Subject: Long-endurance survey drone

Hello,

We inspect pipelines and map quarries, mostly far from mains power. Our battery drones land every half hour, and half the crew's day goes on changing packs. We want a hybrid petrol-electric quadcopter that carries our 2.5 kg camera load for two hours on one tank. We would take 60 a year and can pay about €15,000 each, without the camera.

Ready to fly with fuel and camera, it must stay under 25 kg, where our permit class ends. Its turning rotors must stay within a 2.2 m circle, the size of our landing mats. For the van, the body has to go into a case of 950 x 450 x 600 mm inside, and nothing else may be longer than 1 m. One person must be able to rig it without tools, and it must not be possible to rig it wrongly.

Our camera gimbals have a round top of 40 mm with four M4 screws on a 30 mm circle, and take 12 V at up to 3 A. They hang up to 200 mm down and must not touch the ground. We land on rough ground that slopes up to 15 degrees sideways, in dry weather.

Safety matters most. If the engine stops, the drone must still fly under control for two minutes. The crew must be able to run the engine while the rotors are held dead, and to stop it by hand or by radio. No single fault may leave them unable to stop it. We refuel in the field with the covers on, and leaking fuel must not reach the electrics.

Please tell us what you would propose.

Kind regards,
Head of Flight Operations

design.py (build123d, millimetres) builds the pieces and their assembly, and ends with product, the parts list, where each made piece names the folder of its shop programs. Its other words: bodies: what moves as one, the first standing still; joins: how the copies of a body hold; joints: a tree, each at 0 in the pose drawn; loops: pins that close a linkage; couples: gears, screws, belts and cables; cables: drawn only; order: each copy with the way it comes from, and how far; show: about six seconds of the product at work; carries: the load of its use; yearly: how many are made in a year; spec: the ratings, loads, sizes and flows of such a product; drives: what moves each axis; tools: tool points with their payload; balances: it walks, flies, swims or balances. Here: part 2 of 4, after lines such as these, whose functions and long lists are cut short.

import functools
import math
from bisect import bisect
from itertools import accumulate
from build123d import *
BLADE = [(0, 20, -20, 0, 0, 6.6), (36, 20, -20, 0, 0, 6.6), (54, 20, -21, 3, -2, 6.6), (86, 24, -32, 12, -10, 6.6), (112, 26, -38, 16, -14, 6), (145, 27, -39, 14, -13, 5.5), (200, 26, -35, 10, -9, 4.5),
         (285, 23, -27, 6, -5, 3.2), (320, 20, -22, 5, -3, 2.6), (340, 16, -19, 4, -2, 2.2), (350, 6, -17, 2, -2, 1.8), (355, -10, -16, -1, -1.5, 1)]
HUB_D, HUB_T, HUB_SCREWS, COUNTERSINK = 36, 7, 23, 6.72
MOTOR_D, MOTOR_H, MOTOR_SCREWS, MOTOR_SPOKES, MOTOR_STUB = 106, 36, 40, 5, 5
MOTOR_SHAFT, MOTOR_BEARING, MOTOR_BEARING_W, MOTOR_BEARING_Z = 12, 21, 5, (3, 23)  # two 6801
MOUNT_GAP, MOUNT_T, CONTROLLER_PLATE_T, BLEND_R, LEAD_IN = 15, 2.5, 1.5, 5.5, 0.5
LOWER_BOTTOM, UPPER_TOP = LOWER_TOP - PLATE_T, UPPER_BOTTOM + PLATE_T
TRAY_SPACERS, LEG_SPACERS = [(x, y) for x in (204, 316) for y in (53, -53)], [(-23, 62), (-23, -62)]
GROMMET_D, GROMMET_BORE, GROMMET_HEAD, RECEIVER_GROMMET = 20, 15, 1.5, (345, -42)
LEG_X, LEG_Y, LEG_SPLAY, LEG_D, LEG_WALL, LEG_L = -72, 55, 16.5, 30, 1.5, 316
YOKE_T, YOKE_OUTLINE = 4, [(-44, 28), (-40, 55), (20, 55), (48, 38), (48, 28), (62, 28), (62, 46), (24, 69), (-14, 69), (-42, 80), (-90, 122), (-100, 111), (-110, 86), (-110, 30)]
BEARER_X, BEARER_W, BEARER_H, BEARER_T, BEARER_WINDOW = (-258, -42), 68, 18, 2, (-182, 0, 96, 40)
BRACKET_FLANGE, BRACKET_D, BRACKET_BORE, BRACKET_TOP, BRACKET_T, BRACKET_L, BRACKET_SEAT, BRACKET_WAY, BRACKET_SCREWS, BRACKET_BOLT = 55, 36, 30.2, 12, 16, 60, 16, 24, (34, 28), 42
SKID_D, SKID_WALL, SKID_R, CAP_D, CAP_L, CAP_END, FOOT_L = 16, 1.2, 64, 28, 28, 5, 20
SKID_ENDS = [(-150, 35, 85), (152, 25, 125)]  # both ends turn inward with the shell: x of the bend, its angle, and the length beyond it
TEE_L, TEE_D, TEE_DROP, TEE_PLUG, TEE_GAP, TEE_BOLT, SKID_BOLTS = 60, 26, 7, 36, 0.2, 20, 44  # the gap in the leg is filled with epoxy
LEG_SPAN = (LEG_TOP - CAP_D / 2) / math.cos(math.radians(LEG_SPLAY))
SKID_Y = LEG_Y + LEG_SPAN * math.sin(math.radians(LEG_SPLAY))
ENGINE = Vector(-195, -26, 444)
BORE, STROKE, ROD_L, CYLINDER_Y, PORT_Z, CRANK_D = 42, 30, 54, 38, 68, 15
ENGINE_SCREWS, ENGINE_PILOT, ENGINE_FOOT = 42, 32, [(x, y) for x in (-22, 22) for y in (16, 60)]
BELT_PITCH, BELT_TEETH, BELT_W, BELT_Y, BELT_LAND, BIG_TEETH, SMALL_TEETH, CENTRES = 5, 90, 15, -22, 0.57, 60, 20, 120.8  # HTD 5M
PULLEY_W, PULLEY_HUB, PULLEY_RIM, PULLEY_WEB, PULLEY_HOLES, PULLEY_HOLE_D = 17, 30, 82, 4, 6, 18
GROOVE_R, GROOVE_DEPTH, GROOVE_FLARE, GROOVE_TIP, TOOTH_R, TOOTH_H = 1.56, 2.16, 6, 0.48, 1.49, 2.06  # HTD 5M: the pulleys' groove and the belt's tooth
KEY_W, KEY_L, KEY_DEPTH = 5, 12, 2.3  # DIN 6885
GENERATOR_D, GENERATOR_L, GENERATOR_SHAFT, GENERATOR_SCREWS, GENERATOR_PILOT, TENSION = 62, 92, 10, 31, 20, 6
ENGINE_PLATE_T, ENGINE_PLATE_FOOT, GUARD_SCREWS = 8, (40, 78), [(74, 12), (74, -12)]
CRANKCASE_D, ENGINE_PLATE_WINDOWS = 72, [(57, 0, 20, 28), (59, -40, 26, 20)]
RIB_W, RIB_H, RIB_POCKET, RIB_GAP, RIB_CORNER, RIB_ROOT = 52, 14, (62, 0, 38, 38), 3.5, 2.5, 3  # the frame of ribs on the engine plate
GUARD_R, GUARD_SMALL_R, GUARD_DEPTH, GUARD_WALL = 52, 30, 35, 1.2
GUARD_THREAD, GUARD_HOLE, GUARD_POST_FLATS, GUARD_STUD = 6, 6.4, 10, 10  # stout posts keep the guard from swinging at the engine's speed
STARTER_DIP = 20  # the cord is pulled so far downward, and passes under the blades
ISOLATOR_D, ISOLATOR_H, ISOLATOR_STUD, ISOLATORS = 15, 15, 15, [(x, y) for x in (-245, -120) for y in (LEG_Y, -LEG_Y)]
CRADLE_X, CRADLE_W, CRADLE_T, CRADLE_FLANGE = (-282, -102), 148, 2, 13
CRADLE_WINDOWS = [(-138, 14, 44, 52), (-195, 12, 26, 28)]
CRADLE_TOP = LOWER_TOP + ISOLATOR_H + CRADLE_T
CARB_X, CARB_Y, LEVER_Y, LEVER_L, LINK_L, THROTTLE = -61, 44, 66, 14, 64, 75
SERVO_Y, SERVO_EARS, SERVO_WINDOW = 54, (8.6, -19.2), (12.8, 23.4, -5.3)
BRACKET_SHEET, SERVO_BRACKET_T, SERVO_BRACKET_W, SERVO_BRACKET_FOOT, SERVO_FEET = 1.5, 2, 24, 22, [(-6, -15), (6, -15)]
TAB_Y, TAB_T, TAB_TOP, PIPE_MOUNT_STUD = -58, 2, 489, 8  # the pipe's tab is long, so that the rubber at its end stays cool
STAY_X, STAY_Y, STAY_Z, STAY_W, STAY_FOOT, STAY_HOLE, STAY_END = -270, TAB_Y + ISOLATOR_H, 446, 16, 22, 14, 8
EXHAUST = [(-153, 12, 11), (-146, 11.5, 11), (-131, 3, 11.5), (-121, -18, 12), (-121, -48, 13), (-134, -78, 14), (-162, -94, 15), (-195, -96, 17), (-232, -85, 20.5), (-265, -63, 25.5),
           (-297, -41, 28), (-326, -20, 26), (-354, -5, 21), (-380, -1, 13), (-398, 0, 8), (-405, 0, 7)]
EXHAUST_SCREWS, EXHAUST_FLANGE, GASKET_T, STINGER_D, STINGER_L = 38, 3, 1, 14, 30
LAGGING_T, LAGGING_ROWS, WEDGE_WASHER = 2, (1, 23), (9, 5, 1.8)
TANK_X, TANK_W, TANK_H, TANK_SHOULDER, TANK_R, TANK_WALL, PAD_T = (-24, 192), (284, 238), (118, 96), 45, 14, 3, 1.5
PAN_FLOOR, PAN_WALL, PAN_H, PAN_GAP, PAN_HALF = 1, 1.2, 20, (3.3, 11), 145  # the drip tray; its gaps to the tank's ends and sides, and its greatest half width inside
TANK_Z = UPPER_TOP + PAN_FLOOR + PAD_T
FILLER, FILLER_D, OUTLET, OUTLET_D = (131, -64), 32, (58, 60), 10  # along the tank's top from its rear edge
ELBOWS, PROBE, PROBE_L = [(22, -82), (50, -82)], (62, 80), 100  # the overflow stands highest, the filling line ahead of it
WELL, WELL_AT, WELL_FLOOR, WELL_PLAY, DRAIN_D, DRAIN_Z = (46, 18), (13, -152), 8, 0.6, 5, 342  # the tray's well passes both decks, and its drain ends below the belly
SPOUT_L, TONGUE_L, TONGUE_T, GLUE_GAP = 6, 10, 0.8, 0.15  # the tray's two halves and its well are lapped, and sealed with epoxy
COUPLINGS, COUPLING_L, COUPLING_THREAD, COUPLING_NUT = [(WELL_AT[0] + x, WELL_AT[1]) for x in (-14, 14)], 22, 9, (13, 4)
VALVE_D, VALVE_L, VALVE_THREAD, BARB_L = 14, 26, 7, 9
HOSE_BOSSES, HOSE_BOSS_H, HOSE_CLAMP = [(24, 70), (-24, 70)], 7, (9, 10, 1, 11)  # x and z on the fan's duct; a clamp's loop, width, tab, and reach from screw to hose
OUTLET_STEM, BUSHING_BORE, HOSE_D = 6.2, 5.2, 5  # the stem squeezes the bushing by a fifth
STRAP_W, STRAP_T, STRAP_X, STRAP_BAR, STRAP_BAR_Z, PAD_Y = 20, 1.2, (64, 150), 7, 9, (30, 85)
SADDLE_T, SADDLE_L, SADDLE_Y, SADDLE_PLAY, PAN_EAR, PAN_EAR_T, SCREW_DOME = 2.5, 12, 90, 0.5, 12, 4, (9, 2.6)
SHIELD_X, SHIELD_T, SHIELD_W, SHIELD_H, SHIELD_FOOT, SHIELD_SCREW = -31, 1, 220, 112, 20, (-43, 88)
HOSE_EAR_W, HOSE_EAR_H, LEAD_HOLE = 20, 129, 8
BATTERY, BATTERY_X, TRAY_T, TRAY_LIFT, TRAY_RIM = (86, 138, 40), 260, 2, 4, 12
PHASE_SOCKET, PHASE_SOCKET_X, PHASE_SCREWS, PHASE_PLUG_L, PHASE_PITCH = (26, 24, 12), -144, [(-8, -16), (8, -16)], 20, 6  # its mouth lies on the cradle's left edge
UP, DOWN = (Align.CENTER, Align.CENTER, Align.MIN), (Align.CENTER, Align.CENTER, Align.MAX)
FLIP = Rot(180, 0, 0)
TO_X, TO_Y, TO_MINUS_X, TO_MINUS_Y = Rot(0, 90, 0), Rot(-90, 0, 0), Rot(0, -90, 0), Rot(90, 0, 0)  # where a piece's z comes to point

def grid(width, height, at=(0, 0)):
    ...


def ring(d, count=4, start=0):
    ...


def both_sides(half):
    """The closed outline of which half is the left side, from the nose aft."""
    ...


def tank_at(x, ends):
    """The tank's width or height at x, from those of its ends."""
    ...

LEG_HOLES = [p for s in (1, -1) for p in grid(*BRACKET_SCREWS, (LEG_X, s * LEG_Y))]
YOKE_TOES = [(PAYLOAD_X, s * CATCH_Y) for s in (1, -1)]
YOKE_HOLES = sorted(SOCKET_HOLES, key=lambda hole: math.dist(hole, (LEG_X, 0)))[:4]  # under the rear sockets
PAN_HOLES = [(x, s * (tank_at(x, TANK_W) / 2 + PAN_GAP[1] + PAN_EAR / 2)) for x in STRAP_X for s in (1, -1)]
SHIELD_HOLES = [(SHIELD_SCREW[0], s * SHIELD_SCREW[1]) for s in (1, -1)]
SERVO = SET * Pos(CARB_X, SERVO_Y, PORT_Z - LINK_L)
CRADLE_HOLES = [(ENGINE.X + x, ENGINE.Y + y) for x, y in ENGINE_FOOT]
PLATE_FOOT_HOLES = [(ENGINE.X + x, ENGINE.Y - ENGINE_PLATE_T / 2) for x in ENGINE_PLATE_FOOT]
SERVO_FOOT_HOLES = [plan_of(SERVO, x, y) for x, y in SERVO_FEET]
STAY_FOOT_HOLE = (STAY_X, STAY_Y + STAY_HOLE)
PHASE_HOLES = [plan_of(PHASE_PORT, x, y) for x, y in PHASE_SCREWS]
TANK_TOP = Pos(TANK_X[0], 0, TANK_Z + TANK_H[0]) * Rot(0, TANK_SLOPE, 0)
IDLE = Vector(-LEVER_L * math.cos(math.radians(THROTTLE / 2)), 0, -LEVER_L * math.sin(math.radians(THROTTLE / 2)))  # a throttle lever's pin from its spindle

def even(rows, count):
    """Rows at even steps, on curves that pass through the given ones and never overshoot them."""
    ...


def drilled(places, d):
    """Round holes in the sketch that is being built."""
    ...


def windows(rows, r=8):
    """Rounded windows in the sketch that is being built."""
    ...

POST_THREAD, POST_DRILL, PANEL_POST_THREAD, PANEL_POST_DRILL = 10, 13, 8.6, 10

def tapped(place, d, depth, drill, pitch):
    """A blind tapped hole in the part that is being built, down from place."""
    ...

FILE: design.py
def make_motor_bell():
    r = MOTOR_D / 2
    with BuildPart() as bell:
        with BuildSketch(Plane.XZ):
            Polygon((r - 4.3, 9), (r, 9), (r, 27), (r - 2, 29), (20, 33.5), (HUB_D / 2 - 1, MOTOR_H), (MOTOR_SHAFT / 2, MOTOR_H), (MOTOR_SHAFT / 2, 29), (19, 29), (20, 31), (r - 4.3, 26.5), align=None)
        revolve(axis=Axis.Z)
        with BuildSketch() as openings:
            Circle(r - 4)
            Circle(21, mode=Mode.SUBTRACT)
            with PolarLocations(36, MOTOR_SPOKES, 4):
                Trapezoid(18, 36, 80, rotation=90, mode=Mode.SUBTRACT)
            with PolarLocations(36, MOTOR_SPOKES, 4 + 180 / MOTOR_SPOKES):  # a slim rib between each two spokes
                Rectangle(36, 3.5, mode=Mode.SUBTRACT)
            fillet(openings.vertices(), 1.5)
        extrude(Pos(0, 0, 26) * openings.sketch, amount=12, dir=(0, 0, 1), mode=Mode.SUBTRACT)
        with Locations(*[(x, y, MOTOR_H) for x, y in ring(HUB_SCREWS, 4, 45)]):
            Cylinder(1.5, 7, align=DOWN, mode=Mode.SUBTRACT)
    return bell.part


def make_motor_shaft():
    with BuildPart() as shaft:
        with BuildSketch(Plane.XZ):
            low, high = MOTOR_BEARING_Z[0] - 0.05, MOTOR_BEARING_Z[1] + MOTOR_BEARING_W + 0.05
            r = MOTOR_SHAFT / 2
            Polygon((0, 1), (r + 1.5, 1), (r + 1.5, low), (r, low), (r, high), (r + 1.5, high), (r + 1.5, 29), (r, 29), (r, MOTOR_H - 0.2), (MOTOR_STUB / 2 - 0.02, MOTOR_H - 0.2),
                    (MOTOR_STUB / 2 - 0.02, MOTOR_H + HUB_T - 0.3), (MOTOR_STUB / 2 - 0.3, MOTOR_H + HUB_T), (0, MOTOR_H + HUB_T), align=None)
        revolve(axis=Axis.Z)
    return shaft.part


def aerofoil(x, y0, y1, z0, z1, thick):
    """The blade's section at x, from y0 to y1; it is blunt at the hub and cambered further out."""
    out = min(max((abs(x) - BLADE[1][0]) / 60, 0), 1)
    edges = []
    for side in (1, -1):
        points = []
        for k in range(9):
            c, s = side * math.cos(k * math.pi / 8), math.sin(k * math.pi / 8) * (0 < k < 8)
            high = side * thick / 2 * s ** (0.45 + 0.55 * out) * (1 + 0.45 * out * math.copysign(1, x) * c)
            points.append((x, y0 + (y1 - y0) * (1 + c) / 2, HUB_T / 2 + z0 + (z1 - z0) * (1 + c) / 2 + 0.04 * out * (y1 - y0) * s * s + high))
        edges.append(Edge.make_spline(points, parameters=list(range(9))))
    return Wire(edges)


@functools.cache
def make_anticlockwise_propeller():
    ahead = [(r, trail, lead, z_trail, z_lead, thick) for r, lead, trail, z_lead, z_trail, thick in BLADE]
    behind = [(-r, -lead, -trail, z_lead, z_trail, thick) for r, lead, trail, z_lead, z_trail, thick in BLADE[:0:-1]]
    with BuildPart() as propeller:
        add(Solid.make_loft([aerofoil(*row) for row in even(behind + ahead, 49)]))
        Cylinder(HUB_D / 2, HUB_T, align=UP)
        with Locations((0, 0, HUB_T)):
            Hole(MOTOR_STUB / 2)
            with Locations(*ring(HUB_SCREWS, 4, 45)):
                CounterSinkHole(1.6, COUNTERSINK / 2, counter_sink_angle=90)
    return propeller.part


def make_clockwise_propeller():
    with BuildPart() as propeller:
        add(make_anticlockwise_propeller())
        mirror(about=Plane.XZ, mode=Mode.REPLACE)
    return propeller.part


# ---------------------------------------------------------------- landing gear
LEG_FACE = Rot(-LEG_SPLAY, 0, 0)  # the face on the frame, in the bracket's coordinates
BRACKET_HOLES, BRACKET_THREAD, BRACKET_DRILL, LEG_BOLT_HOLE = grid(*BRACKET_SCREWS), 8.6, 9.8, 4.2
LEG_BOLTS = (BRACKET_SEAT - BRACKET_BOLT, TEE_BOLT - LEG_L)  # along the leg; both lie fore and aft, which sets the skid's heading


def make_leg_yoke():
    """Ties legs and engine bearers to the rear sockets and to two spacers, so that they bear on the frame's whole depth; its toes reach past the heat sink to the payload's dampers."""
    with BuildPart() as yoke:
        with BuildSketch() as sheet:
            Polygon(*both_sides(YOKE_OUTLINE), align=None)
            fillet(sheet.vertices(), 6)
            drilled([(LEG_X, LEG_Y), (LEG_X, -LEG_Y)], BRACKET_WAY)
            drilled(LEG_HOLES + LEG_SPACERS + YOKE_HOLES + YOKE_TOES, 4.5)
        extrude(amount=YOKE_T)
    return yoke.part


def bearer_openings():
    with BuildSketch() as openings:
        with Locations(*[(x, y - LEG_Y) for x, y in LEG_HOLES + ISOLATORS if y > 0]):
            Circle(2.25)
        with Locations(BEARER_WINDOW[:2]):
            RectangleRounded(*BEARER_WINDOW[2:], 10)
    return openings.sketch


def make_engine_bearer():
    """Is clamped between yoke and leg bracket, and runs aft under two isolators."""
    return channel(BEARER_X, BEARER_W, BEARER_H, BEARER_T, bearer_openings())


def make_leg_bracket():
    r = BRACKET_BORE / 2
    with BuildPart() as bracket:
        with BuildSketch(Plane.XZ):
            Polygon((BRACKET_WAY / 2, BRACKET_TOP), (BRACKET_WAY / 2, -BRACKET_SEAT), (r, -BRACKET_SEAT), (r, LEAD_IN - BRACKET_L), (r + LEAD_IN, -BRACKET_L), (BRACKET_D / 2 - LEAD_IN, -BRACKET_L),
                    (BRACKET_D / 2, LEAD_IN - BRACKET_L), (BRACKET_D / 2, -BRACKET_T), (BRACKET_FLANGE / 2, -BRACKET_T), (BRACKET_FLANGE / 2, BRACKET_TOP), align=None)
        revolve(axis=Axis.Z)
        split(bisect_by=Plane(LEG_FACE), keep=Keep.BOTTOM)
        for x, y in BRACKET_HOLES:
            tapped(LEG_FACE * Pos(x, y), 4, BRACKET_THREAD, BRACKET_DRILL, 0.7)
        with Locations(Pos(0, 0, -BRACKET_BOLT) * TO_X):
            Cylinder(LEG_BOLT_HOLE / 2, BRACKET_D, mode=Mode.SUBTRACT)
    return bracket.part


def make_leg():
    with BuildPart() as leg:
        Cylinder(LEG_D / 2, LEG_L, align=DOWN)
        Cylinder(LEG_D / 2 - LEG_WALL, LEG_L, align=DOWN, mode=Mode.SUBTRACT)
        with Locations(*[Pos(0, 0, z) * TO_X for z in LEG_BOLTS]):
            Cylinder(LEG_BOLT_HOLE / 2, LEG_D, mode=Mode.SUBTRACT)
    return leg.part


def make_skid_tee():
    """A saddle that the skid is bolted into from below; its origin is where the axes of leg and skid meet."""
    shoulder, plug, seat = LEG_SPAN - BRACKET_SEAT - LEG_L, LEG_D / 2 - LEG_WALL - TEE_GAP, SKID_D / 2 + TEE_GAP
    with BuildPart() as tee:
        with Locations(Rot(LEG_SPLAY, 0, 0) * Pos(0, 0, shoulder)):
            Cylinder(plug, TEE_PLUG, align=UP)
            chamfer(tee.edges().sort_by(Axis.Z)[-1], 1)
            Cone(TEE_D / 2 - 2, LEG_D / 2, shoulder - 2, align=DOWN)
            Cylinder(5, TEE_PLUG, align=UP, mode=Mode.SUBTRACT)
            with Locations(Pos(0, 0, TEE_BOLT) * TO_X):
                Cylinder(2.2, LEG_D, mode=Mode.SUBTRACT)
        with BuildSketch(Plane.YZ) as saddle:
            with Locations((0, -TEE_DROP)):
                Rectangle(TEE_D, TEE_DROP + TEE_D / 2, align=(Align.CENTER, Align.MIN))
            fillet(saddle.vertices().group_by(Axis.Y)[-1], 8)
        extrude(amount=TEE_L / 2, both=True)
        with BuildSketch(Plane.YZ):
            Circle(seat)
            Rectangle(2 * seat, TEE_DROP, align=(Align.CENTER, Align.MAX))
            with Locations((0, -TEE_DROP)):  # lead-in
                Trapezoid(2 * seat + 2, 1, 45, align=(Align.CENTER, Align.MIN))
        extrude(amount=TEE_L / 2, both=True, mode=Mode.SUBTRACT)
        with Locations(*[Pos(x) * TO_Y for x, _ in ring(SKID_BOLTS, 2)]):
            Cylinder(2.2, TEE_D, mode=Mode.SUBTRACT)
    return tee.part


# In the left skid's coordinates, whose origin lies under the tee: its rear and front tip with z pointing outward, and the feet next to its bends
SKID_TIPS = [Pos(x - LEG_X) * Rot(0, 0, -way * angle) * Pos(way * length) * Rot(0, way * 90, 0) for way, (x, angle, length) in zip((-1, 1), SKID_ENDS)]
SKID_FEET = [Pos(x - LEG_X - way * (SKID_R * math.tan(math.radians(angle / 2)) + FOOT_L / 2 + 1)) * TO_X for way, (x, angle, _) in zip((-1, 1), SKID_ENDS)]
SKIDS = [Pos(LEG_X, s * SKID_Y, CAP_D / 2) * turn for s, turn in ((1, Pos()), (-1, FLIP))]


def make_skid():
    with BuildPart() as skid:
        with BuildLine() as path:
            FilletPolyline(SKID_TIPS[0].position, *((x - LEG_X, 0, 0) for x, _, _ in SKID_ENDS), SKID_TIPS[1].position, radius=SKID_R)
        with BuildSketch(Plane(SKID_TIPS[0])):
            Circle(SKID_D / 2)
            Circle(SKID_D / 2 - SKID_WALL, mode=Mode.SUBTRACT)
        sweep(path=path.wire())
        with Locations(*[Pos(x) * TO_Y for x, _ in ring(SKID_BOLTS, 2)]):
            Cylinder(LEG_BOLT_HOLE / 2, SKID_D, mode=Mode.SUBTRACT)
    return skid.part


def make_skid_cap():
    with BuildPart() as cap:
        Cylinder(CAP_D / 2, CAP_L, align=UP)
        fillet(cap.edges().filter_by(GeomType.CIRCLE), 2)
        with Locations((0, 0, CAP_END)):
            Cylinder(0.97 * SKID_D / 2, CAP_L, align=UP, mode=Mode.SUBTRACT)
    return cap.part


def make_skid_foot():
    with BuildPart() as foot:
        Cylinder(CAP_D / 2, FOOT_L)
        fillet(foot.edges().filter_by(GeomType.CIRCLE), 2)
        Cylinder(0.97 * SKID_D / 2, FOOT_L, mode=Mode.SUBTRACT)
    return foot.part


# ---------------------------------------------------------------- engine
FOOT_Z = CRADLE_TOP - ENGINE.Z
BARREL = Pos(0, CYLINDER_Y)
FAN_Y, FAN_W, FAN_R, DUCT_W = 76, 30, 52, 20
HOSE_SEATS = [Pos(x, FAN_Y + DUCT_W + HOSE_BOSS_H, z) * TO_Y for x, z in HOSE_BOSSES]  # on the duct's cool outer side; their z points outward, their y down
CORD = Rot(0, -STARTER_DIP, 0) * Pos(0, FAN_Y + FAN_W + 12, -20) * TO_MINUS_X  # z points along the starter's cord


def make_engine_block():
    with BuildPart() as block:
        with Locations(TO_Y):
            Cylinder(CRANKCASE_D / 2, FAN_Y, align=UP)
            Cylinder(ENGINE_PILOT / 2 - 0.03, 4, align=DOWN)
            with Locations((0, 0, FAN_Y)):  # the wall behind the flywheel
                Cylinder(FAN_R, 2.5, align=DOWN)
        with BuildSketch(*[Plane(BARREL).offset(44 + 6 * k) for k in range(11)]):  # cooling fins
            RectangleRounded(72, 68, 10)
        extrude(amount=2)
        with Locations(BARREL):
            with Locations((0, 0, FOOT_Z)):
                Box(58, 58, 30, align=UP)
            Cylinder(25, 106, align=UP)
            with Locations((19, 0, PORT_Z)):  # exhaust flange
                Box(38, 28, 52)
            with Locations((-19, CARB_Y - CYLINDER_Y, PORT_Z)):  # inlet flange
                Box(38, 28, 28)
            Cylinder(BORE / 2, 88, align=UP, mode=Mode.SUBTRACT)
            Cylinder(27, 32, rotation=(90, 0, 0), mode=Mode.SUBTRACT)
            Cylinder(5, 110, align=UP, mode=Mode.SUBTRACT)
            with Locations((0, 0, 96)):
                Cylinder(12, 20, align=UP, mode=Mode.SUBTRACT)
            with Locations(Pos(0, 0, PORT_Z) * TO_X):
                Cylinder(10, 40, align=UP, mode=Mode.SUBTRACT)
            with Locations(Pos(0, CARB_Y - CYLINDER_Y, PORT_Z) * TO_MINUS_X):
                Cylinder(7, 40, align=UP, mode=Mode.SUBTRACT)
            with Locations(*[Pos(38, 0, PORT_Z + s * EXHAUST_SCREWS / 2) * TO_X for s in (1, -1)]):
                Cylinder(2.5, 12, align=DOWN, mode=Mode.SUBTRACT)
        with Locations(TO_Y):
            Cylinder(10.03, 200, mode=Mode.SUBTRACT)
            with Locations(*grid(ENGINE_SCREWS, ENGINE_SCREWS)):
                Cylinder(2.5, 11, align=UP, mode=Mode.SUBTRACT)
        with Locations(*[(x, y, FOOT_Z) for x, y in ENGINE_FOOT]):
            Cylinder(2.5, 12, align=UP, mode=Mode.SUBTRACT)
    return block.part


def make_engine_fan_cover():
    """The fan's scroll and the recoil starter, with the guide of its cord and two bosses for the fuel hose."""
    with BuildPart() as cover:
        with Locations(Pos(0, FAN_Y) * TO_Y):
            Cylinder(FAN_R, FAN_W, align=UP)
            with Locations((0, 0, FAN_W)):
                Cone(46, 38, 24, align=UP)
        with Locations((0, FAN_Y, 30)):  # the duct that blows over the fins
            Box(70, DUCT_W, 74, align=(Align.CENTER, Align.MIN, Align.MIN))
        with Locations(*HOSE_SEATS):
            Cylinder(4.5, HOSE_BOSS_H, align=DOWN)
            Cylinder(2, HOSE_BOSS_H + 2, align=DOWN, mode=Mode.SUBTRACT)
        with Locations(CORD):
            Cylinder(6, 48, align=UP)
        with Locations(Pos(0, FAN_Y) * TO_Y):
            Cylinder(FAN_R - 3, FAN_W - 3, align=UP, mode=Mode.SUBTRACT)
            with Locations((0, 0, FAN_W - 4)), PolarLocations(32, 10, 9):  # air slots
                Box(8, 9, 30, align=UP, mode=Mode.SUBTRACT)
        with Locations((0, FAN_Y, 40)):
            Box(64, 17, 61, align=(Align.CENTER, Align.MIN, Align.MIN), mode=Mode.SUBTRACT)
    return cover.part


def make_engine_starter_handle():
    with BuildPart() as handle:
        with Locations(CORD * Pos(0, 0, 70)):
            Box(54, 14, 14)
        fillet(handle.edges(), 5)
        with Locations(CORD * Pos(0, 0, 48)):
            Cone(5, 6, 17, align=UP)
    return handle.part


def make_engine_carburettor():
    with BuildPart() as carburettor:
        with Locations((CARB_X, CARB_Y, PORT_Z)):
            Box(30, 32, 34)
            fillet(carburettor.edges().filter_by(Axis.X), 4)
            Cylinder(13, 2 * (-CARB_X - 38), rotation=(0, 90, 0))
            with Locations((0, 0, -17)):  # primer bulb
                Sphere(7)
            with Locations((0, -9, 17)):  # fuel barb
                Cylinder(2, 6, align=UP)
            Cylinder(7, 60, rotation=(0, 90, 0), mode=Mode.SUBTRACT)
            with Locations(TO_Y):
                Cylinder(2.53, 20, align=UP, mode=Mode.SUBTRACT)
    return carburettor.part


def make_engine_air_filter():
    front = 2 * CARB_X + 38
    with BuildPart() as box:
        with Locations((front, CARB_Y - 11, PORT_Z - 6)):
            Box(19, 86, 44, align=(Align.MAX, Align.MIN, Align.CENTER))
        chamfer(box.edges().filter_by(Axis.Z).group_by(Axis.Y)[0].sort_by(Axis.X)[0], 12)  # room to the exhaust
        fillet(box.edges(), 2)
        with Locations(*[(front - 19, CARB_Y + 14 + 9 * k, PORT_Z - 6) for k in range(6)]):  # louvres
            Box(4, 4, 30, mode=Mode.SUBTRACT)
    return box.part


def make_engine_spark_plug():
    """M10 x 1 plug under its shielded cap."""
    with BuildPart() as plug:
        with Locations(BARREL * Pos(0, 0, 96)):
            Cylinder(5, 8, align=DOWN)
            Cylinder(8, 32, align=UP)
            with Locations(Pos(0, 0, 25) * TO_Y):
                Cylinder(6, 20, align=UP)
    return plug.part


def make_engine_coil():
    with BuildPart() as coil:
        with Locations((35, FAN_Y + 2, 54)):
            Box(20, 18, 26, align=(Align.MIN, Align.MIN, Align.MIN))
        fillet(coil.edges().filter_by(Axis.X), 3)
    return coil.part


CRANK_SHOULDER = BELT_Y + PULLEY_W / 2
CRANK_END = BELT_Y - PULLEY_W / 2 + 0.5


def make_engine_crankshaft():
    """Drawn at top dead centre, with its flywheel fan."""
    with BuildPart() as crank:
        with Locations(Pos(0, CRANK_SHOULDER) * TO_Y):
            Cylinder(10, FAN_Y + 20 - CRANK_SHOULDER, align=UP)
            Cylinder(CRANK_D / 2 - 0.01, CRANK_SHOULDER - CRANK_END, align=DOWN)
        with Locations(BARREL * TO_Y):
            Cylinder(24, 31.8)
            Cylinder(30, 12, mode=Mode.SUBTRACT)
            with Locations((0, -STROKE / 2)):
                Cylinder(6, 12)
        with Locations(Pos(0, FAN_Y + 2) * TO_Y):
            Cylinder(45, 9, align=UP)
            with PolarLocations(34, 12):
                Box(20, 2, 22, align=UP)
        with Locations(Pos(0, CRANK_END) * TO_Y):
            Cylinder(3, 16, align=UP, mode=Mode.SUBTRACT)
        with Locations((0, BELT_Y, CRANK_D / 2 + KEY_DEPTH - 0.2 - KEY_W)):
            Box(KEY_W, KEY_L, KEY_W, align=UP, mode=Mode.SUBTRACT)
    return crank.part


def make_engine_rod():
    with BuildPart() as rod:
        with BuildSketch(Plane.XZ):
            Circle(9.5)
            with Locations((0, ROD_L / 2)):
                Rectangle(9, ROD_L)
            with Locations((0, ROD_L)):
                Circle(7)
            drilled([(0, 0)], 12.06)
            drilled([(0, ROD_L)], 9.06)
        extrude(amount=5.9, both=True)
    return rod.part


def make_engine_piston():
    with BuildPart() as piston:
        with Locations((0, 0, -14)):
            Cylinder(BORE / 2 - 0.04, 30, align=UP)
            Box(26, 12.2, 25, align=UP, mode=Mode.SUBTRACT)
        Cylinder(4.5, 14, rotation=(90, 0, 0))
    return piston.part


def throttle_arm():
    """The lever of carburettor and servo: its spindle at the origin, its face on y = 0, at idle."""
    with BuildPart() as arm:
        with BuildSketch(Plane.XZ):
            SlotCenterPoint((IDLE.X / 2, IDLE.Z / 2), (0, 0), 7)
            drilled([(IDLE.X, IDLE.Z)], 2)
        extrude(amount=-3)
    return arm.part


def make_engine_throttle():
    with BuildPart() as throttle:
        add(throttle_arm())
        with Locations(TO_MINUS_Y):
            Cylinder(2.5, LEVER_Y - CARB_Y, align=UP)
        with Locations((0, CARB_Y - LEVER_Y, 0)):  # butterfly
            Cylinder(6.7, 0.8, rotation=(0, 90, 0))
    return throttle.part


def exhaust_body(wall=0.0, span=(0, None)):
    rows = even(EXHAUST, 30)
    rims = []
    for k, (x, y, r) in enumerate(rows):
        a, b = rows[max(k - 1, 0)], rows[min(k + 1, len(rows) - 1)]
        way = {0: (1, 0, 0), len(rows) - 1: (-1, 0, 0)}.get(k, (b[0] - a[0], b[1] - a[1], 0))
        rims.append(Wire.make_circle(r - wall, Plane((x, y, 0), (0, 0, 1), way)))
    return Solid.make_loft(rims[slice(*span)])


def exhaust_flange():
    x, y, r = EXHAUST[0]
    with BuildSketch(Plane.YZ.offset(x - EXHAUST_FLANGE)) as flange:
        with Locations((y, 0)):
            RectangleRounded(28, EXHAUST_SCREWS + 14, 7)
        drilled([(y, 0)], 2 * r - 2)
        drilled([(y, s * EXHAUST_SCREWS / 2) for s in (1, -1)], 5.5)
    return flange.sketch


def make_exhaust_gasket():
    with BuildPart() as gasket:
        extrude(exhaust_flange(), amount=GASKET_T, dir=(-1, 0, 0))
    return gasket.part


def make_exhaust_pipe():
    """The tuned pipe: header, diffuser, belly and tail cone."""
    with BuildPart() as pipe:
        add(exhaust_body())
        with Locations((STAY_X, TAB_Y, TAB_TOP - ENGINE.Z - PORT_Z)):  # the tab for the rubber mount
            Box(STAY_W, TAB_T, TAB_TOP - STAY_Z + STAY_END, align=(Align.CENTER, Align.MAX, Align.MAX))
        with Locations(Pos(STAY_X, TAB_Y, STAY_Z - ENGINE.Z - PORT_Z) * TO_Y):
            Cylinder(2.25, 10, mode=Mode.SUBTRACT)
        add(exhaust_body(0.8), mode=Mode.SUBTRACT)
        extrude(exhaust_flange(), amount=EXHAUST_FLANGE, dir=(1, 0, 0))
    return pipe.part


def make_pipe_lagging():
    """Is wound on header and chamber, and keeps their heat from shell, belt, carburettor and air filter."""
    with BuildPart() as lagging:
        add(exhaust_body(-LAGGING_T, LAGGING_ROWS))
        add(exhaust_body(), mode=Mode.SUBTRACT)
        with Locations((STAY_X, TAB_Y - TAB_T / 2, 0)):  # the tab stands out between two turns
            Box(STAY_W + 2, 4, 40, align=DOWN, mode=Mode.SUBTRACT)
    return lagging.part


def make_exhaust_stinger():
    with BuildPart() as stinger:
        Cylinder(STINGER_D / 2, STINGER_L, align=UP)
        Cylinder(STINGER_D / 2 - 1, STINGER_L, align=UP, mode=Mode.SUBTRACT)
    return stinger.part


# ---------------------------------------------------------------- belt drive, cradle and throttle
def make_generator_case():
    """Its origin is the middle of its face; the shaft points to +z."""
    with BuildPart() as case:
        Cylinder(GENERATOR_D / 2, GENERATOR_L, align=DOWN)
        Cylinder(GENERATOR_PILOT / 2 - 0.1, 2, align=UP)
        with BuildSketch(*[Plane.XY.offset(-14 - 8 * k) for k in range(9)]):  # cooling grooves
            Circle(GENERATOR_D)
            Circle(GENERATOR_D / 2 - 2, mode=Mode.SUBTRACT)
        extrude(amount=-4, mode=Mode.SUBTRACT)
        with Locations((0, 0, -12)):
            Cylinder(GENERATOR_D / 4 + 0.5, GENERATOR_L - 18, align=DOWN, mode=Mode.SUBTRACT)
            with PolarLocations(GENERATOR_D / 2 - 8, 8):  # the air enters by the back, and runs through the stator
                Cylinder(3.5, GENERATOR_L - 12, align=DOWN, mode=Mode.SUBTRACT)
            with PolarLocations(GENERATOR_D / 2 - 4, 8):  # and leaves behind the face
                Box(10, 8, 8, align=DOWN, mode=Mode.SUBTRACT)
        with Locations((0, 0, 6 - GENERATOR_L)):  # the fan's chamber
            Cylinder(GENERATOR_D / 2 - 4, 10, align=UP, mode=Mode.SUBTRACT)
        with Locations((0, 0, 2)):
            Cylinder(GENERATOR_SHAFT / 2 + 0.02, GENERATOR_L - 2, align=DOWN, mode=Mode.SUBTRACT)
        with Locations(*grid(GENERATOR_SCREWS, GENERATOR_SCREWS)):
            Cylinder(2, 10, align=DOWN, mode=Mode.SUBTRACT)
    return case.part


SMALL_PULLEY_L, SMALL_HUB_L, SET_SCREW_Z, SHAFT_FLAT = 28, 8, 4, 0.5
SMALL_PULLEY_END = -BELT_Y + PULLEY_W / 2 + 1.5 + SMALL_HUB_L


def make_generator_rotor():
    with BuildPart() as rotor:
        with Locations((0, 0, SMALL_PULLEY_END)):
            Cylinder(GENERATOR_SHAFT / 2 - 0.01, SMALL_PULLEY_END + GENERATOR_L - 5, align=DOWN)
            with Locations((GENERATOR_SHAFT / 2 - SHAFT_FLAT, 0)):
                Box(2, 10, 10, align=(Align.MIN, Align.CENTER, Align.MAX), mode=Mode.SUBTRACT)
        with Locations((0, 0, -12.05)):
            Cylinder(GENERATOR_D / 4, GENERATOR_L - 18.1, align=DOWN)
        with Locations((0, 0, 11 - GENERATOR_L)), PolarLocations(GENERATOR_D / 4 + 4, 9):  # fan blades
            Box(10.4, 9, 1, rotation=(35, 0, 0))
    return rotor.part


def groove(d):
    """One tooth space of an HTD 5M pulley of that outside diameter, toward +x."""
    centre = d / 2 - GROOVE_DEPTH + GROOVE_R
    flare = math.radians(GROOVE_FLARE)
    foot = (centre - GROOVE_R * math.sin(flare), GROOVE_R * math.cos(flare))
    mouth = (d / 2 + 1, foot[1] + (d / 2 + 1 - foot[0]) * math.tan(flare))
    with BuildSketch() as space:
        with BuildLine():
            ThreePointArc(foot, (centre - GROOVE_R, 0), (foot[0], -foot[1]))
            Polyline((foot[0], -foot[1]), (mouth[0], -mouth[1]), mouth, foot)
        make_face()
    return space.sketch


@functools.cache
def toothed(teeth):
    """The section of an HTD 5M pulley, with a groove toward +x."""
    d = teeth * BELT_PITCH / math.pi - 2 * BELT_LAND
    with BuildSketch() as wheel:
        Circle(d / 2)
        with PolarLocations(0, teeth):
            add(groove(d), mode=Mode.SUBTRACT)
        fillet([v for v in wheel.vertices() if abs(math.hypot(v.X, v.Y) - d / 2) < 1e-4], GROOVE_TIP)
    return wheel.sketch


def make_engine_pulley():
    with BuildPart() as pulley:
        with BuildSketch():
            add(toothed(BIG_TEETH))
            drilled(ring((PULLEY_RIM + PULLEY_HUB) / 2, PULLEY_HOLES), PULLEY_HOLE_D)
        extrude(amount=PULLEY_W)
        with BuildSketch(Plane.XY, Plane.XY.offset((PULLEY_W + PULLEY_WEB) / 2)):  # the web
            Circle(PULLEY_RIM / 2)
            Circle(PULLEY_HUB / 2, mode=Mode.SUBTRACT)
        extrude(amount=(PULLEY_W - PULLEY_WEB) / 2, mode=Mode.SUBTRACT)
        Cylinder(CRANK_D / 2, PULLEY_W, align=UP, mode=Mode.SUBTRACT)
        Cone(CRANK_D / 2 + LEAD_IN, CRANK_D / 2, LEAD_IN, align=UP, mode=Mode.SUBTRACT)
        Box(KEY_W, CRANK_D / 2 + KEY_DEPTH, PULLEY_W, align=(Align.CENTER, Align.MIN, Align.MIN), mode=Mode.SUBTRACT)
    return pulley.part


def make_generator_pulley():
    """Its hub's end lies on z = 0."""
    with BuildPart() as pulley:
        Cylinder(11.5, SMALL_HUB_L, align=UP)
        with Locations((0, 0, SMALL_HUB_L), (0, 0, SMALL_PULLEY_L - 1.5)):
            Cylinder(18, 1.5, align=UP)
        with BuildSketch(Plane.XY.offset(SMALL_HUB_L + 1.5)):
            add(toothed(SMALL_TEETH))
        extrude(amount=PULLEY_W)
        Cylinder(GENERATOR_SHAFT / 2, SMALL_PULLEY_L, align=UP, mode=Mode.SUBTRACT)
        with Locations(*[Pos(0, 0, SET_SCREW_Z) * way for way in (TO_X, TO_Y)]):
            Cylinder(2, 12, align=UP, mode=Mode.SUBTRACT)
    return pulley.part


def belt_point(s, h):
    """The point that lies s along the belt, clockwise from the back of the engine pulley, and h outside its pitch line."""
    r1, r2 = (n * BELT_PITCH / (2 * math.pi) for n in (BIG_TEETH, SMALL_TEETH))
    a = math.asin((r1 - r2) / CENTRES)
    wrap, run, loop = r1 * (math.pi / 2 + a), CENTRES * math.cos(a), BELT_PITCH * BELT_TEETH
    if s % loop > loop / 2:
        x, y = belt_point(loop - s % loop, h)
        return x, -y
    s = s % loop
    if s < wrap:
        return -(r1 + h) * math.cos(s / r1), (r1 + h) * math.sin(s / r1)
    if s < wrap + run:
        return (r1 + h) * math.sin(a) + (s - wrap) * math.cos(a), (r1 + h) * math.cos(a) - (s - wrap) * math.sin(a)
    t = (loop / 2 - s) / r2
    return CENTRES + (r2 + h) * math.cos(t), (r2 + h) * math.sin(t)


def hull(r1, r2, span):
    """Two circles on the x axis and their common tangents."""
    a = math.asin((r1 - r2) / span)
    big, small = (r1 * math.sin(a), r1 * math.cos(a)), (span + r2 * math.sin(a), r2 * math.cos(a))
    with BuildSketch() as outline:
        with BuildLine():
            Line(big, small)
            ThreePointArc(small, (span + r2, 0), (small[0], -small[1]))
            Line((small[0], -small[1]), (big[0], -big[1]))
            ThreePointArc((big[0], -big[1]), (-r1, 0), big)
        make_face()
    return outline.sketch


def make_belt():
    flare = math.radians(GROOVE_FLARE)
    half, deep = TOOTH_R * math.cos(flare), TOOTH_H - TOOTH_R + TOOTH_R * math.sin(flare)  # where a tooth's round tip meets its flank
    root = half + deep * math.tan(flare)
    at = lambda k, along, depth: belt_point(k * BELT_PITCH + along, -BELT_LAND - depth)
    with BuildSketch() as inside:
        with BuildLine():
            for k in range(BELT_TEETH):
                ThreePointArc(at(k, -half, deep), at(k, 0, TOOTH_H), at(k, half, deep))
                Polyline(at(k, half, deep), at(k, root, 0), at(k + 1, -root, 0), at(k + 1, -half, deep))
        make_face()
    with BuildPart() as belt:
        extrude(hull(*(n * BELT_PITCH / (2 * math.pi) + 1.2 for n in (BIG_TEETH, SMALL_TEETH)), CENTRES), amount=BELT_W / 2, both=True)
        extrude(inside.sketch, amount=BELT_W / 2, both=True, mode=Mode.SUBTRACT)
    return belt.part


def make_crank_key():
    with BuildPart() as key:
        Box(KEY_W - 0.02, KEY_L, KEY_W, align=UP)
    return key.part


def engine_plate_profile():
    with BuildSketch() as outline:
        Polygon((-30, 30), (-30, -30), (28, -30), (28, FOOT_Z), (90, FOOT_Z), (90, -30), (110, -30), (CENTRES + 27, -21), (CENTRES + 27, 21), (110, 30), align=None)
        fillet([v for v in outline.vertices() if v.Y > FOOT_Z + 1], 7)
        with Locations((CENTRES, 0)):
            SlotCenterToCenter(TENSION, GENERATOR_PILOT, mode=Mode.SUBTRACT)
            with Locations(*grid(GENERATOR_SCREWS, GENERATOR_SCREWS)):
                SlotCenterToCenter(TENSION, 4.5, mode=Mode.SUBTRACT)
        windows(ENGINE_PLATE_WINDOWS, 6)
    return outline.sketch


def engine_plate_ribs():
    """A closed frame that fills the room between crankcase and generator, wherever that stands in its slots."""
    with BuildSketch() as frame:
        Rectangle(CENTRES, RIB_W, align=(Align.MIN, Align.CENTER))
        Circle(CRANKCASE_D / 2 + RIB_GAP, mode=Mode.SUBTRACT)
        with Locations((CENTRES, 0)):
            SlotCenterToCenter(TENSION, GENERATOR_D + 2 * RIB_GAP, mode=Mode.SUBTRACT)
        fillet([v for v in frame.vertices() if abs(v.Y) > RIB_W / 4], RIB_CORNER)
        windows([RIB_POCKET], 6)
    return frame.sketch


def make_engine_plate():
    """Holds the generator parallel to the crankshaft; its slots tension the belt, and its ribs keep the generator from swinging at the engine's speed."""
    with BuildPart() as plate:
        with BuildSketch():
            add(engine_plate_profile())
            drilled([(0, 0)], ENGINE_PILOT)
            drilled(grid(ENGINE_SCREWS, ENGINE_SCREWS), 5.5)
            drilled(GUARD_SCREWS, GUARD_THREAD)
        extrude(amount=ENGINE_PLATE_T)
        extrude(engine_plate_ribs(), amount=RIB_H, dir=(0, 0, -1))
        walls = [face for face in plate.faces() if -RIB_H + 1 < face.center().Z < -1]
        fillet([face.edges().sort_by(Axis.Z)[-1] for face in walls], RIB_ROOT)
        for x in ENGINE_PLATE_FOOT:
            tapped(Pos(x, FOOT_Z, ENGINE_PLATE_T / 2) * TO_MINUS_Y, 4, POST_THREAD, POST_DRILL, 0.7)
    return plate.part

def make_guard_band():
    """Runs round the belt, and keeps the exhaust's heat off it."""
    with BuildPart() as band:
        with BuildSketch():
            add(hull(GUARD_R, GUARD_SMALL_R, CENTRES))
            add(hull(GUARD_R - GUARD_WALL, GUARD_SMALL_R - GUARD_WALL, CENTRES), mode=Mode.SUBTRACT)
        extrude(amount=GUARD_DEPTH)
    return band.part


def make_guard_cover():
    with BuildPart() as cover:
        with BuildSketch():
            add(hull(GUARD_R, GUARD_SMALL_R, CENTRES))
            drilled(GUARD_SCREWS, GUARD_HOLE)
            with PolarLocations(30, 12):  # vents, too narrow for a finger
                SlotOverall(26, 6, mode=Mode.SUBTRACT)
            with Locations((CENTRES, 0)), GridLocations(7, 0, 5, 1):
                SlotOverall(36, 4, rotation=90, mode=Mode.SUBTRACT)
        extrude(amount=GUARD_WALL)
    return cover.part


def stand_off(d, flats, length, stud):
    """A hexagon on z = 0, with a stud below and a tapped hole above."""
    with BuildPart() as post:
        with BuildSketch():
            RegularPolygon(flats / 2, 6, major_radius=False)
        extrude(amount=length)
        Cylinder(d / 2, stud, align=DOWN)
        with Locations((0, 0, length)):
            Cylinder(d / 2, 10, align=DOWN, mode=Mode.SUBTRACT)
    return post.part


def make_guard_post():
    return stand_off(GUARD_THREAD, GUARD_POST_FLATS, GUARD_DEPTH, GUARD_STUD)


def angle_section(foot, height, t):
    """A sheet bent up by 90 degrees at an inside radius of t: its heel at the origin, its foot toward +x."""
    with BuildSketch() as angle:
        Polygon((0, 0), (foot, 0), (foot, t), (t, t), (t, height), (0, height), align=None)
        fillet(angle.vertices().sort_by_distance((t, t))[0], t)
        fillet(angle.vertices().sort_by_distance((0, 0))[0], 2 * t)
    return angle.sketch


def buffer(stud):
    with BuildPart() as mount:
        Cylinder(ISOLATOR_D / 2, ISOLATOR_H, align=UP)
        with Locations((0, 0, ISOLATOR_H / 2)):
            Cylinder(2, ISOLATOR_H + 2 * stud)
    return mount.part


def make_isolator():
    return buffer(ISOLATOR_STUD)


def make_pipe_mount():
    """Lies between the pipe's tab and the stay: it damps the pipe, and lets it grow with the heat."""
    return buffer(PIPE_MOUNT_STUD)


def cradle_openings():
    with BuildSketch() as openings:
        for places, d in ((ISOLATORS + PLATE_FOOT_HOLES + [STAY_FOOT_HOLE], 4.5), (CRADLE_HOLES, 5.5), (SERVO_FOOT_HOLES + PHASE_HOLES, 3.4)):
            with Locations(*places):
                Circle(d / 2)
        for x, y, length, width in CRADLE_WINDOWS:
            with Locations((x, y)):
                RectangleRounded(length, width, 8)
    return openings.sketch


def channel(ends, width, flange, t, openings):
    """A sheet with both edges bent down, along x; its upper face lies on z = 0."""
    with BuildPart() as sheet:
        with BuildSketch(Plane.YZ.offset(ends[0])):
            with Locations(Pos(width / 2, 0) * Rot(0, 0, 180)):
                add(angle_section(width / 2, flange, t))
            mirror(about=Plane.YZ)
        extrude(amount=ends[1] - ends[0], dir=(1, 0, 0))
        extrude(openings, amount=-t, mode=Mode.SUBTRACT)
    return sheet.part


def make_cradle():
    return channel(CRADLE_X, CRADLE_W, CRADLE_FLANGE, CRADLE_T, cradle_openings())


def make_phase_socket():
    """Stands on z = 0, with its mouth at y = 0."""
    width, length, height = PHASE_SOCKET
    with BuildPart() as socket:
        Box(width, length, height, align=(Align.CENTER, Align.MAX, Align.MIN))
        with Locations((0, 0, height / 2)):
            Box(width - 3, 22, height - 3, mode=Mode.SUBTRACT)
        with Locations(*PHASE_SCREWS):
            Cylinder(1.5, 8, align=UP, mode=Mode.SUBTRACT)
    return socket.part


def make_phase_plug():
    """Its leads leave sideways, toward +x."""
    width, _, height = PHASE_SOCKET
    with BuildPart() as plug:
        Box(width, PHASE_PLUG_L, height, align=(Align.CENTER, Align.MIN, Align.MIN))
        chamfer(plug.edges().filter_by(Axis.Y).group_by(Axis.X)[0], height / 4)  # the key
        with Locations((0, 0, height / 2)):
            Box(width - 2.96, 20, height - 2.96)
    return plug.part


SERVO_RISE = SERVO.position.Z - CRADLE_TOP
SERVO_BRACKET_H = SERVO_RISE + 14


def make_servo_bracket():
    """Its origin is the middle of its heel; the foot points to -y."""
    with BuildPart() as bracket:
        extrude(Plane((0, 0, 0), (0, -1, 0), (-1, 0, 0)) * angle_section(SERVO_BRACKET_FOOT, SERVO_BRACKET_H, SERVO_BRACKET_T), amount=SERVO_BRACKET_W / 2, both=True)
        with Locations(*SERVO_FEET):
            Cylinder(1.7, 2 * SERVO_BRACKET_T, mode=Mode.SUBTRACT)
        with BuildSketch(Plane.XZ):
            with Locations((0, SERVO_RISE + SERVO_WINDOW[2])):
                Rectangle(*SERVO_WINDOW[:2])
            with Locations(*[(0, SERVO_RISE + z) for z in SERVO_EARS]):
                Circle(1)
        extrude(amount=SERVO_BRACKET_T, mode=Mode.SUBTRACT)
    return bracket.part


STAY_H = STAY_Z - CRADLE_TOP + STAY_END


def make_exhaust_stay():
    """Its origin is the middle of its heel; the foot points to +y."""
    with BuildPart() as stay:
        extrude(Plane.YZ * angle_section(STAY_FOOT, STAY_H, BRACKET_SHEET), amount=STAY_W / 2, both=True)
        with Locations((0, STAY_HOLE), Pos(0, 0, STAY_Z - CRADLE_TOP) * TO_Y):
            Cylinder(2.25, 2 * BRACKET_SHEET, mode=Mode.SUBTRACT)
    return stay.part


def make_servo_case():
    """The ears' undersides lie on y = 0, the output on the y axis."""
    with BuildPart() as case:
        with Locations((0, -16, SERVO_WINDOW[2])):
            Box(SERVO_WINDOW[0] - 0.6, 23, SERVO_WINDOW[1] - 0.6, align=(Align.CENTER, Align.MIN, Align.CENTER))
        with Locations((0, 0, SERVO_WINDOW[2])):
            Box(SERVO_WINDOW[0] - 0.6, 2.5, 33, align=(Align.CENTER, Align.MIN, Align.CENTER))
        with Locations(TO_Y):
            Cylinder(5.8, LEVER_Y - SERVO_Y - 1, align=UP)
            Cylinder(2.43, LEVER_Y - SERVO_Y, align=UP, mode=Mode.SUBTRACT)
        with Locations(*[Pos(0, 0, z) * TO_Y for z in SERVO_EARS]):
            Cylinder(1.1, 10, mode=Mode.SUBTRACT)
    return case.part


def make_servo_horn():
    with BuildPart() as horn:
        add(throttle_arm())
        with Locations(TO_MINUS_Y):
            Cylinder(2.4, LEVER_Y - SERVO_Y - 0.05, align=UP)
    return horn.part


LINK_W, LINK_EYE, LINK_PLAY = 6, 2.1, 0.25


def make_throttle_link():
    with BuildPart() as link:
        with BuildSketch():
            SlotCenterPoint((0, LINK_L / 2), (0, 0), LINK_W)
            drilled([(0, 0), (0, LINK_L)], LINK_EYE)
        extrude(amount=BRACKET_SHEET)
    return link.part


# ---------------------------------------------------------------- tank and battery
@functools.cache
def tank_body(wall=0.0):
    """The tank stands on z = 0."""
    with BuildPart() as body:
        for x, width, height in zip((TANK_X[0] + wall, TANK_X[1] - wall), TANK_W, TANK_H):
            with BuildSketch(Plane.YZ.offset(x)) as end:
                with Locations((0, height / 2)):
                    Rectangle(width - 2 * wall, height - 2 * wall)
                fillet(end.vertices().group_by(Axis.Y)[-1], TANK_SHOULDER - wall)
                fillet(end.vertices().group_by(Axis.Y)[0], TANK_R + 4 - wall)
        loft(ruled=True)
        fillet(body.faces().sort_by(Axis.X)[0].edges() + body.faces().sort_by(Axis.X)[-1].edges(), TANK_R - wall)
    return body.part


TANK_PORTS = [OUTLET, *ELBOWS, PROBE]
TANK_OPENINGS = [(FILLER, FILLER_D), *((at, OUTLET_D) for at in TANK_PORTS)]


def make_fuel_tank():
    with BuildPart() as tank:
        add(tank_body())
        add(tank_body(TANK_WALL), mode=Mode.SUBTRACT)
        for at, d in TANK_OPENINGS:
            with Locations(Pos(0, 0, -TANK_Z) * TANK_TOP * Pos(at)):
                Cylinder(d / 2, 4 * TANK_WALL, mode=Mode.SUBTRACT)
    return tank.part


def make_filler_neck():
    with BuildPart() as neck:
        Cylinder(FILLER_D / 2 + 7, 2, align=UP)
        Cylinder(18, 11, align=UP)
        Cylinder(FILLER_D / 2 - 0.2, 4, align=DOWN)
        Cylinder(FILLER_D / 2 - 2, 30, mode=Mode.SUBTRACT)
    return neck.part


def make_filler_cap():
    """Comes off only for a change of filter: the tank is filled through the couplings."""
    with BuildPart() as cap:
        with BuildSketch(Plane.XY.offset(3)):
            Circle(21)
            drilled(ring(46, 10), 7)
        extrude(amount=10.5)
        Cylinder(18, 11, align=UP, mode=Mode.SUBTRACT)
        Cylinder(0.5, 14, align=UP, mode=Mode.SUBTRACT)  # vent
    return cap.part


def make_fuel_outlet():
    """Pulls out of its bushing with the pick-up hose, whose filter is changed through the filler."""
    with BuildPart() as elbow:
        Cylinder(OUTLET_STEM / 2, 2 * (TANK_WALL + 2.5))
        with Locations((0, 0, GROMMET_HEAD)):
            Cylinder(4, 11 - GROMMET_HEAD, align=UP)
        Cylinder(2, 12, align=DOWN)
        with Locations(Pos(0, 0, 7) * TO_MINUS_X):
            Cylinder(2, 14, align=UP)
            Cylinder(1.2, 14, align=UP, mode=Mode.SUBTRACT)
        with Locations((0, 0, 8.5)):
            Cylinder(1.3, 21, align=DOWN, mode=Mode.SUBTRACT)
    return elbow.part


def make_level_probe():
    with BuildPart() as probe:
        with Locations((0, 0, GROMMET_HEAD)):
            Cylinder(9, 7, align=UP)
        chamfer(probe.edges().sort_by(Axis.Z)[-1], 1)
        Cylinder(OUTLET_STEM / 2, 2 * (TANK_WALL + 2.5))
        Cylinder(2.5, PROBE_L, align=DOWN)
    return probe.part


def make_fuel_coupling():
    """Hangs under z = 0, with thread and barb upward; its valve is shut until a hose is plugged in."""
    with BuildPart() as coupling:
        with BuildSketch():
            RegularPolygon(6.5, 6, major_radius=False)
        extrude(amount=-5)
        Cylinder(6, COUPLING_L, align=DOWN)
        Cylinder(4, COUPLING_THREAD, align=UP)
        Cylinder(2, COUPLING_THREAD + 9, align=UP)
        Cylinder(1.3, COUPLING_THREAD + 9, align=UP, mode=Mode.SUBTRACT)
        with Locations((0, 0, -COUPLING_L)):
            Cylinder(3.5, 12, align=UP, mode=Mode.SUBTRACT)
    return coupling.part


def make_fuel_valve():
    """Its body lies above z = 0, its thread below; it is shut unless its coil is fed."""
    with BuildPart() as valve:
        Cylinder(VALVE_D / 2, VALVE_L, align=UP)
        chamfer(valve.edges().sort_by(Axis.Z)[-1], 1)
        Cylinder(4, VALVE_THREAD, align=DOWN)
        with Locations((0, 0, (VALVE_L - VALVE_THREAD) / 2)):
            Cylinder(2, VALVE_L + VALVE_THREAD + 2 * BARB_L)
            Cylinder(1.2, VALVE_L + VALVE_THREAD + 2 * BARB_L, mode=Mode.SUBTRACT)
    return valve.part


def make_hose_clamp():
    """Its tab lies on z = 0, with the screw at the origin; the hose runs along x."""
    loop, width, tab, reach = HOSE_CLAMP
    with BuildPart() as clamp:
        with BuildSketch():
            Circle(width / 2)
            Rectangle(width, reach, align=(Align.CENTER, Align.MAX))
            drilled([(0, 0)], 4.3)
        extrude(amount=tab)
        with Locations(Pos(0, -reach, loop / 2 + tab / 2) * TO_X):
            Cylinder(loop / 2, width)
            Cylinder(HOSE_D / 2, width, mode=Mode.SUBTRACT)
    return clamp.part


def pan_plan(grown=0.0):
    """The drip tray's inside with its well, seen from above."""
    rear, front = TANK_X[0] - PAN_GAP[0], TANK_X[1] + PAN_GAP[0]
    knee = TANK_X[0] + (TANK_X[1] - TANK_X[0]) * (TANK_W[0] + 2 * PAN_GAP[1] - 2 * PAN_HALF) / (TANK_W[0] - TANK_W[1])
    with BuildSketch() as plan:
        Polygon(*both_sides([(front + grown, tank_at(front, TANK_W) / 2 + PAN_GAP[1] + grown), (knee, PAN_HALF + grown), (rear - grown, PAN_HALF + grown)]), align=None)
        fillet([v for v in plan.vertices() if abs(v.X - knee) > 1], TANK_R - 4 + grown)
        add(well_plan(grown))
    return plan.sketch


def well_plan(grown=0.0):
    with BuildSketch() as plan:
        with Locations(WELL_AT):
            RectangleRounded(WELL[0] + 2 * grown, WELL[1] + 2 * grown, 2 + grown)
    return plan.sketch


def strap_bar(x):
    """The middle of the left one of the two bars that a tank strap is hooked round, in the tank's section at x."""
    return tank_at(x, TANK_W) / 2 + STRAP_T + STRAP_BAR / 2, STRAP_BAR_Z


@functools.cache
def drip_tray():
    """Catches whatever runs down the tank, its straps or its hoses, and leads it overboard. It has no hole over the deck: the straps end on bars inside it, its screws pass
    through ears outside it, and the filling hoses run down its spout. It stands on z = 0."""
    lift, cheek = TANK_Z - UPPER_TOP, (STRAP_W + SADDLE_T) / 2 + 1
    with BuildPart() as saddles:  # locate the tank at its ends, and on both sides of each strap
        with Locations(*[(x, s * tank_at(x, TANK_W) / 2) for at in STRAP_X for x in (at - cheek, at + cheek) for s in (1, -1)]):
            Box(SADDLE_T, 2 * SADDLE_L, PAN_H, align=UP)
        with Locations(*[(x, s * SADDLE_Y) for x in TANK_X for s in (1, -1)]):
            Box(1.5 * SADDLE_L, SADDLE_T, PAN_H, align=UP)
        with Locations((0, 0, lift)):
            add(tank_body(-SADDLE_PLAY), mode=Mode.SUBTRACT)
        extrude(pan_plan(PAN_WALL / 2), amount=PAN_H, dir=(0, 0, 1), mode=Mode.INTERSECT)
    with BuildPart() as pan:
        extrude(pan_plan(PAN_WALL), amount=PAN_H, dir=(0, 0, 1))
        extrude(well_plan(-GLUE_GAP), amount=-SPOUT_L, dir=(0, 0, 1))
        with Locations(*PAN_HOLES):
            Box(2 * cheek + SADDLE_T, PAN_EAR, PAN_EAR_T, align=UP)
        extrude(Pos(0, 0, PAN_FLOOR) * pan_plan(), amount=PAN_H, dir=(0, 0, 1), mode=Mode.SUBTRACT)
        extrude(well_plan(-GLUE_GAP - PAN_WALL), amount=SPOUT_L, both=True, mode=Mode.SUBTRACT)
        add(saddles.part)
        for at in STRAP_X:
            for s in (1, -1):
                for x in (at - cheek, at + cheek):
                    with BuildSketch(Plane.YZ.offset(x)), Locations((s * strap_bar(x)[0], lift + STRAP_BAR_Z)):
                        Circle(STRAP_BAR / 2)
                loft(ruled=True)
        with Locations(*LEG_SPACERS):  # closed domes over two of the deck's screws
            Cylinder(SCREW_DOME[0] / 2 + PAN_WALL, SCREW_DOME[1] + PAN_FLOOR, align=UP)
            Cylinder(SCREW_DOME[0] / 2, SCREW_DOME[1], align=UP, mode=Mode.SUBTRACT)
        with Locations(*PAN_HOLES):
            Cylinder(1.8, PAN_EAR_T, align=UP, mode=Mode.SUBTRACT)
    return pan.part


def make_right_drip_tray():
    with BuildPart() as half:
        add(drip_tray())
        split(bisect_by=Plane.XZ)
    return half.part


def make_left_drip_tray():
    """Its tongue is glued into the right half, along the floor and up both ends."""
    length, depth = TANK_X[1] - TANK_X[0] + 2 * PAN_GAP[0], PAN_H - PAN_FLOOR
    with BuildPart() as half:
        add(drip_tray())
        split(bisect_by=Plane.XZ, keep=Keep.BOTTOM)
        for gap, reach in ((GLUE_GAP, TONGUE_L), (0, -TONGUE_L / 2)):
            with BuildSketch(Plane.XZ), Locations((sum(TANK_X) / 2, PAN_H)):
                Rectangle(length - 2 * gap, depth - gap, align=(Align.CENTER, Align.MAX))
                Rectangle(length - 2 * (GLUE_GAP + TONGUE_T), depth - GLUE_GAP - TONGUE_T, align=(Align.CENTER, Align.MAX), mode=Mode.SUBTRACT)
            extrude(amount=reach)
    return half.part


def make_drain_well():
    """Shuts the filling hoses and the barbs of their couplings off from the electrics, and drains below the belly. It stands on z = 0."""
    with BuildPart() as well:
        extrude(well_plan(PAN_WALL), amount=UPPER_TOP - LOWER_BOTTOM, dir=(0, 0, 1))
        extrude(Pos(0, 0, WELL_FLOOR) * well_plan(), amount=UPPER_TOP - LOWER_BOTTOM, dir=(0, 0, 1), mode=Mode.SUBTRACT)
        with Locations(WELL_AT):
            Cylinder(DRAIN_D / 2 + PAN_WALL, LOWER_BOTTOM - DRAIN_Z, align=DOWN)
            Cylinder(DRAIN_D / 2, 2 * (LOWER_BOTTOM - DRAIN_Z), mode=Mode.SUBTRACT)
        with BuildSketch(Plane.XY.offset(WELL_FLOOR)), Locations(*COUPLINGS):  # pockets that keep the couplings' nuts from turning
            RegularPolygon(COUPLING_NUT[0] / 2 + 0.2, 6, major_radius=False)
        extrude(amount=-COUPLING_NUT[1], mode=Mode.SUBTRACT)
        with Locations(*COUPLINGS):
            Cylinder(4.2, WELL_FLOOR, align=UP, mode=Mode.SUBTRACT)
    return well.part


def make_fuel_filter():
    with BuildPart() as clunk:
        Cylinder(7, 24, rotation=(90, 0, 0))
        chamfer(clunk.edges().filter_by(GeomType.CIRCLE), 2)
    return clunk.part


def make_tank_pad():
    with BuildPart() as pad:
        with BuildSketch():
            RectangleRounded(TANK_X[1] - TANK_X[0] - 2 * TANK_R, 26, 4)
        extrude(amount=PAD_T)
    return pad.part


def strap(corners, radii):
    """A closed strap round corners (x, z), each rounded by its radius."""
    with BuildSketch(Plane.XZ) as inside:
        Polygon(*corners, align=None)
        for corner, r in zip(corners, radii):
            fillet(inside.vertices().sort_by_distance(corner)[0], r)
    with BuildPart() as band:
        extrude(offset(inside.sketch, STRAP_T, mode=Mode.PRIVATE), amount=STRAP_W / 2, both=True)
        extrude(inside.sketch, amount=STRAP_W / 2, both=True, mode=Mode.SUBTRACT)
    return band.part


def tank_strap(at):
    """Runs over the tank at that x, and round a bar of the drip tray on each side; z = 0 is the tank's bottom."""
    with BuildPart() as band:
        for x in (at - STRAP_W / 2, at + STRAP_W / 2):
            y, z = strap_bar(x)
            with BuildSketch(Plane.YZ.offset(x)) as cut:
                for grown, mode in ((STRAP_T, Mode.ADD), (0, Mode.SUBTRACT)):
                    with BuildSketch(mode=mode) as hoop:
                        with Locations((0, z)):
                            Rectangle(tank_at(x, TANK_W) + 2 * grown, tank_at(x, TANK_H) + grown - z, align=(Align.CENTER, Align.MIN))
                        fillet(hoop.vertices().group_by(Axis.Y)[-1], TANK_SHOULDER + grown)
                with Locations((y, z), (-y, z)):
                    Circle(STRAP_BAR / 2 + STRAP_T)
                    Circle(STRAP_BAR / 2, mode=Mode.SUBTRACT)
                    Rectangle(STRAP_BAR, STRAP_BAR, align=(Align.CENTER, Align.MIN), mode=Mode.SUBTRACT)
        loft(ruled=True)
    return band.part


def make_tank_strap():
    return tank_strap(STRAP_X[0])


def make_front_tank_strap():
    return tank_strap(STRAP_X[1])


def shield_outline():
    """The upright wall, from its heel, with the ear that holds the fuel valve."""
    with BuildSketch() as wall:
        Rectangle(SHIELD_W, SHIELD_H, align=(Align.CENTER, Align.MIN))
        fillet(wall.vertices().group_by(Axis.Y)[-1], 30)
        with Locations((OUTLET[1], HOSE_EAR_H)):
            SlotCenterPoint((0, -HOSE_EAR_W / 2), (0, 0), HOSE_EAR_W)
            Circle(4.2, mode=Mode.SUBTRACT)
    return wall.sketch


def shield_cutouts():
    with BuildSketch() as cutouts:
        with Locations((-SHIELD_FOOT, 0)):  # room for the generator
            RectangleRounded(2 * SHIELD_FOOT - 14, 150, 4)
        with Locations(*[(x - SHIELD_X, y) for x, y in SHIELD_HOLES]):
            Circle(1.7)
    return cutouts.sketch


def make_heat_shield():
    """Stands between the exhaust and the tank; its origin is the middle of its heel, the foot points to -x."""
    with BuildPart() as shield:
        extrude(Plane((0, 0, 0), (-1, 0, 0), (0, 1, 0)) * angle_section(SHIELD_FOOT, HOSE_EAR_H + HOSE_EAR_W, SHIELD_T), amount=SHIELD_W / 2, both=True)
        extrude(Plane.YZ * shield_outline(), amount=-SHIELD_FOOT, mode=Mode.INTERSECT)
        extrude(shield_cutouts(), amount=SHIELD_T, mode=Mode.SUBTRACT)
    return shield.part


def make_battery_tray():
    """Stands on four feet over the frame's spacers; its origin is under the battery's middle."""
    feet = [(x - BATTERY_X, y) for x, y in TRAY_SPACERS]
    with BuildPart() as tray:
        with BuildSketch(Plane.XY.offset(TRAY_LIFT)):
            RectangleRounded(BATTERY[0] + 1 + 2 * TRAY_T, BATTERY[1] + 1 + 2 * TRAY_T, 4)
        extrude(amount=TRAY_T + TRAY_RIM)
        with BuildSketch():
            with Locations(*[(x - math.copysign(6, x), y) for x, y in feet]):
                SlotCenterToCenter(12, 13)
        extrude(amount=TRAY_LIFT + TRAY_T)
        with Locations((0, 0, TRAY_LIFT + TRAY_T)):
            Box(BATTERY[0] + 1, BATTERY[1] + 1, TRAY_RIM, align=UP, mode=Mode.SUBTRACT)
        with Locations(*[(s * (BATTERY[0] / 2 + 4), 0) for s in (1, -1)]):  # the strap's way
            Box(8, STRAP_W + 4, 60, mode=Mode.SUBTRACT)
        with BuildSketch():
            with GridLocations(0, 76, 1, 2):
                RectangleRounded(56, 40, 8)
            with Locations(*feet):
                Circle(2.3)
        extrude(amount=TRAY_LIFT + TRAY_T, mode=Mode.SUBTRACT)
    return tray.part


def make_battery():
    with BuildPart() as pack:
        Box(*BATTERY, align=UP)
        fillet(pack.edges().filter_by(Axis.Y), 3)
    return pack.part


def make_battery_strap():
    x, top = BATTERY[0] / 2, TRAY_LIFT + TRAY_T + BATTERY[2]
    return strap([(-x, TRAY_LIFT), (x, TRAY_LIFT), (x, top), (-x, top)], (0.1, 0.1, 3, 3))
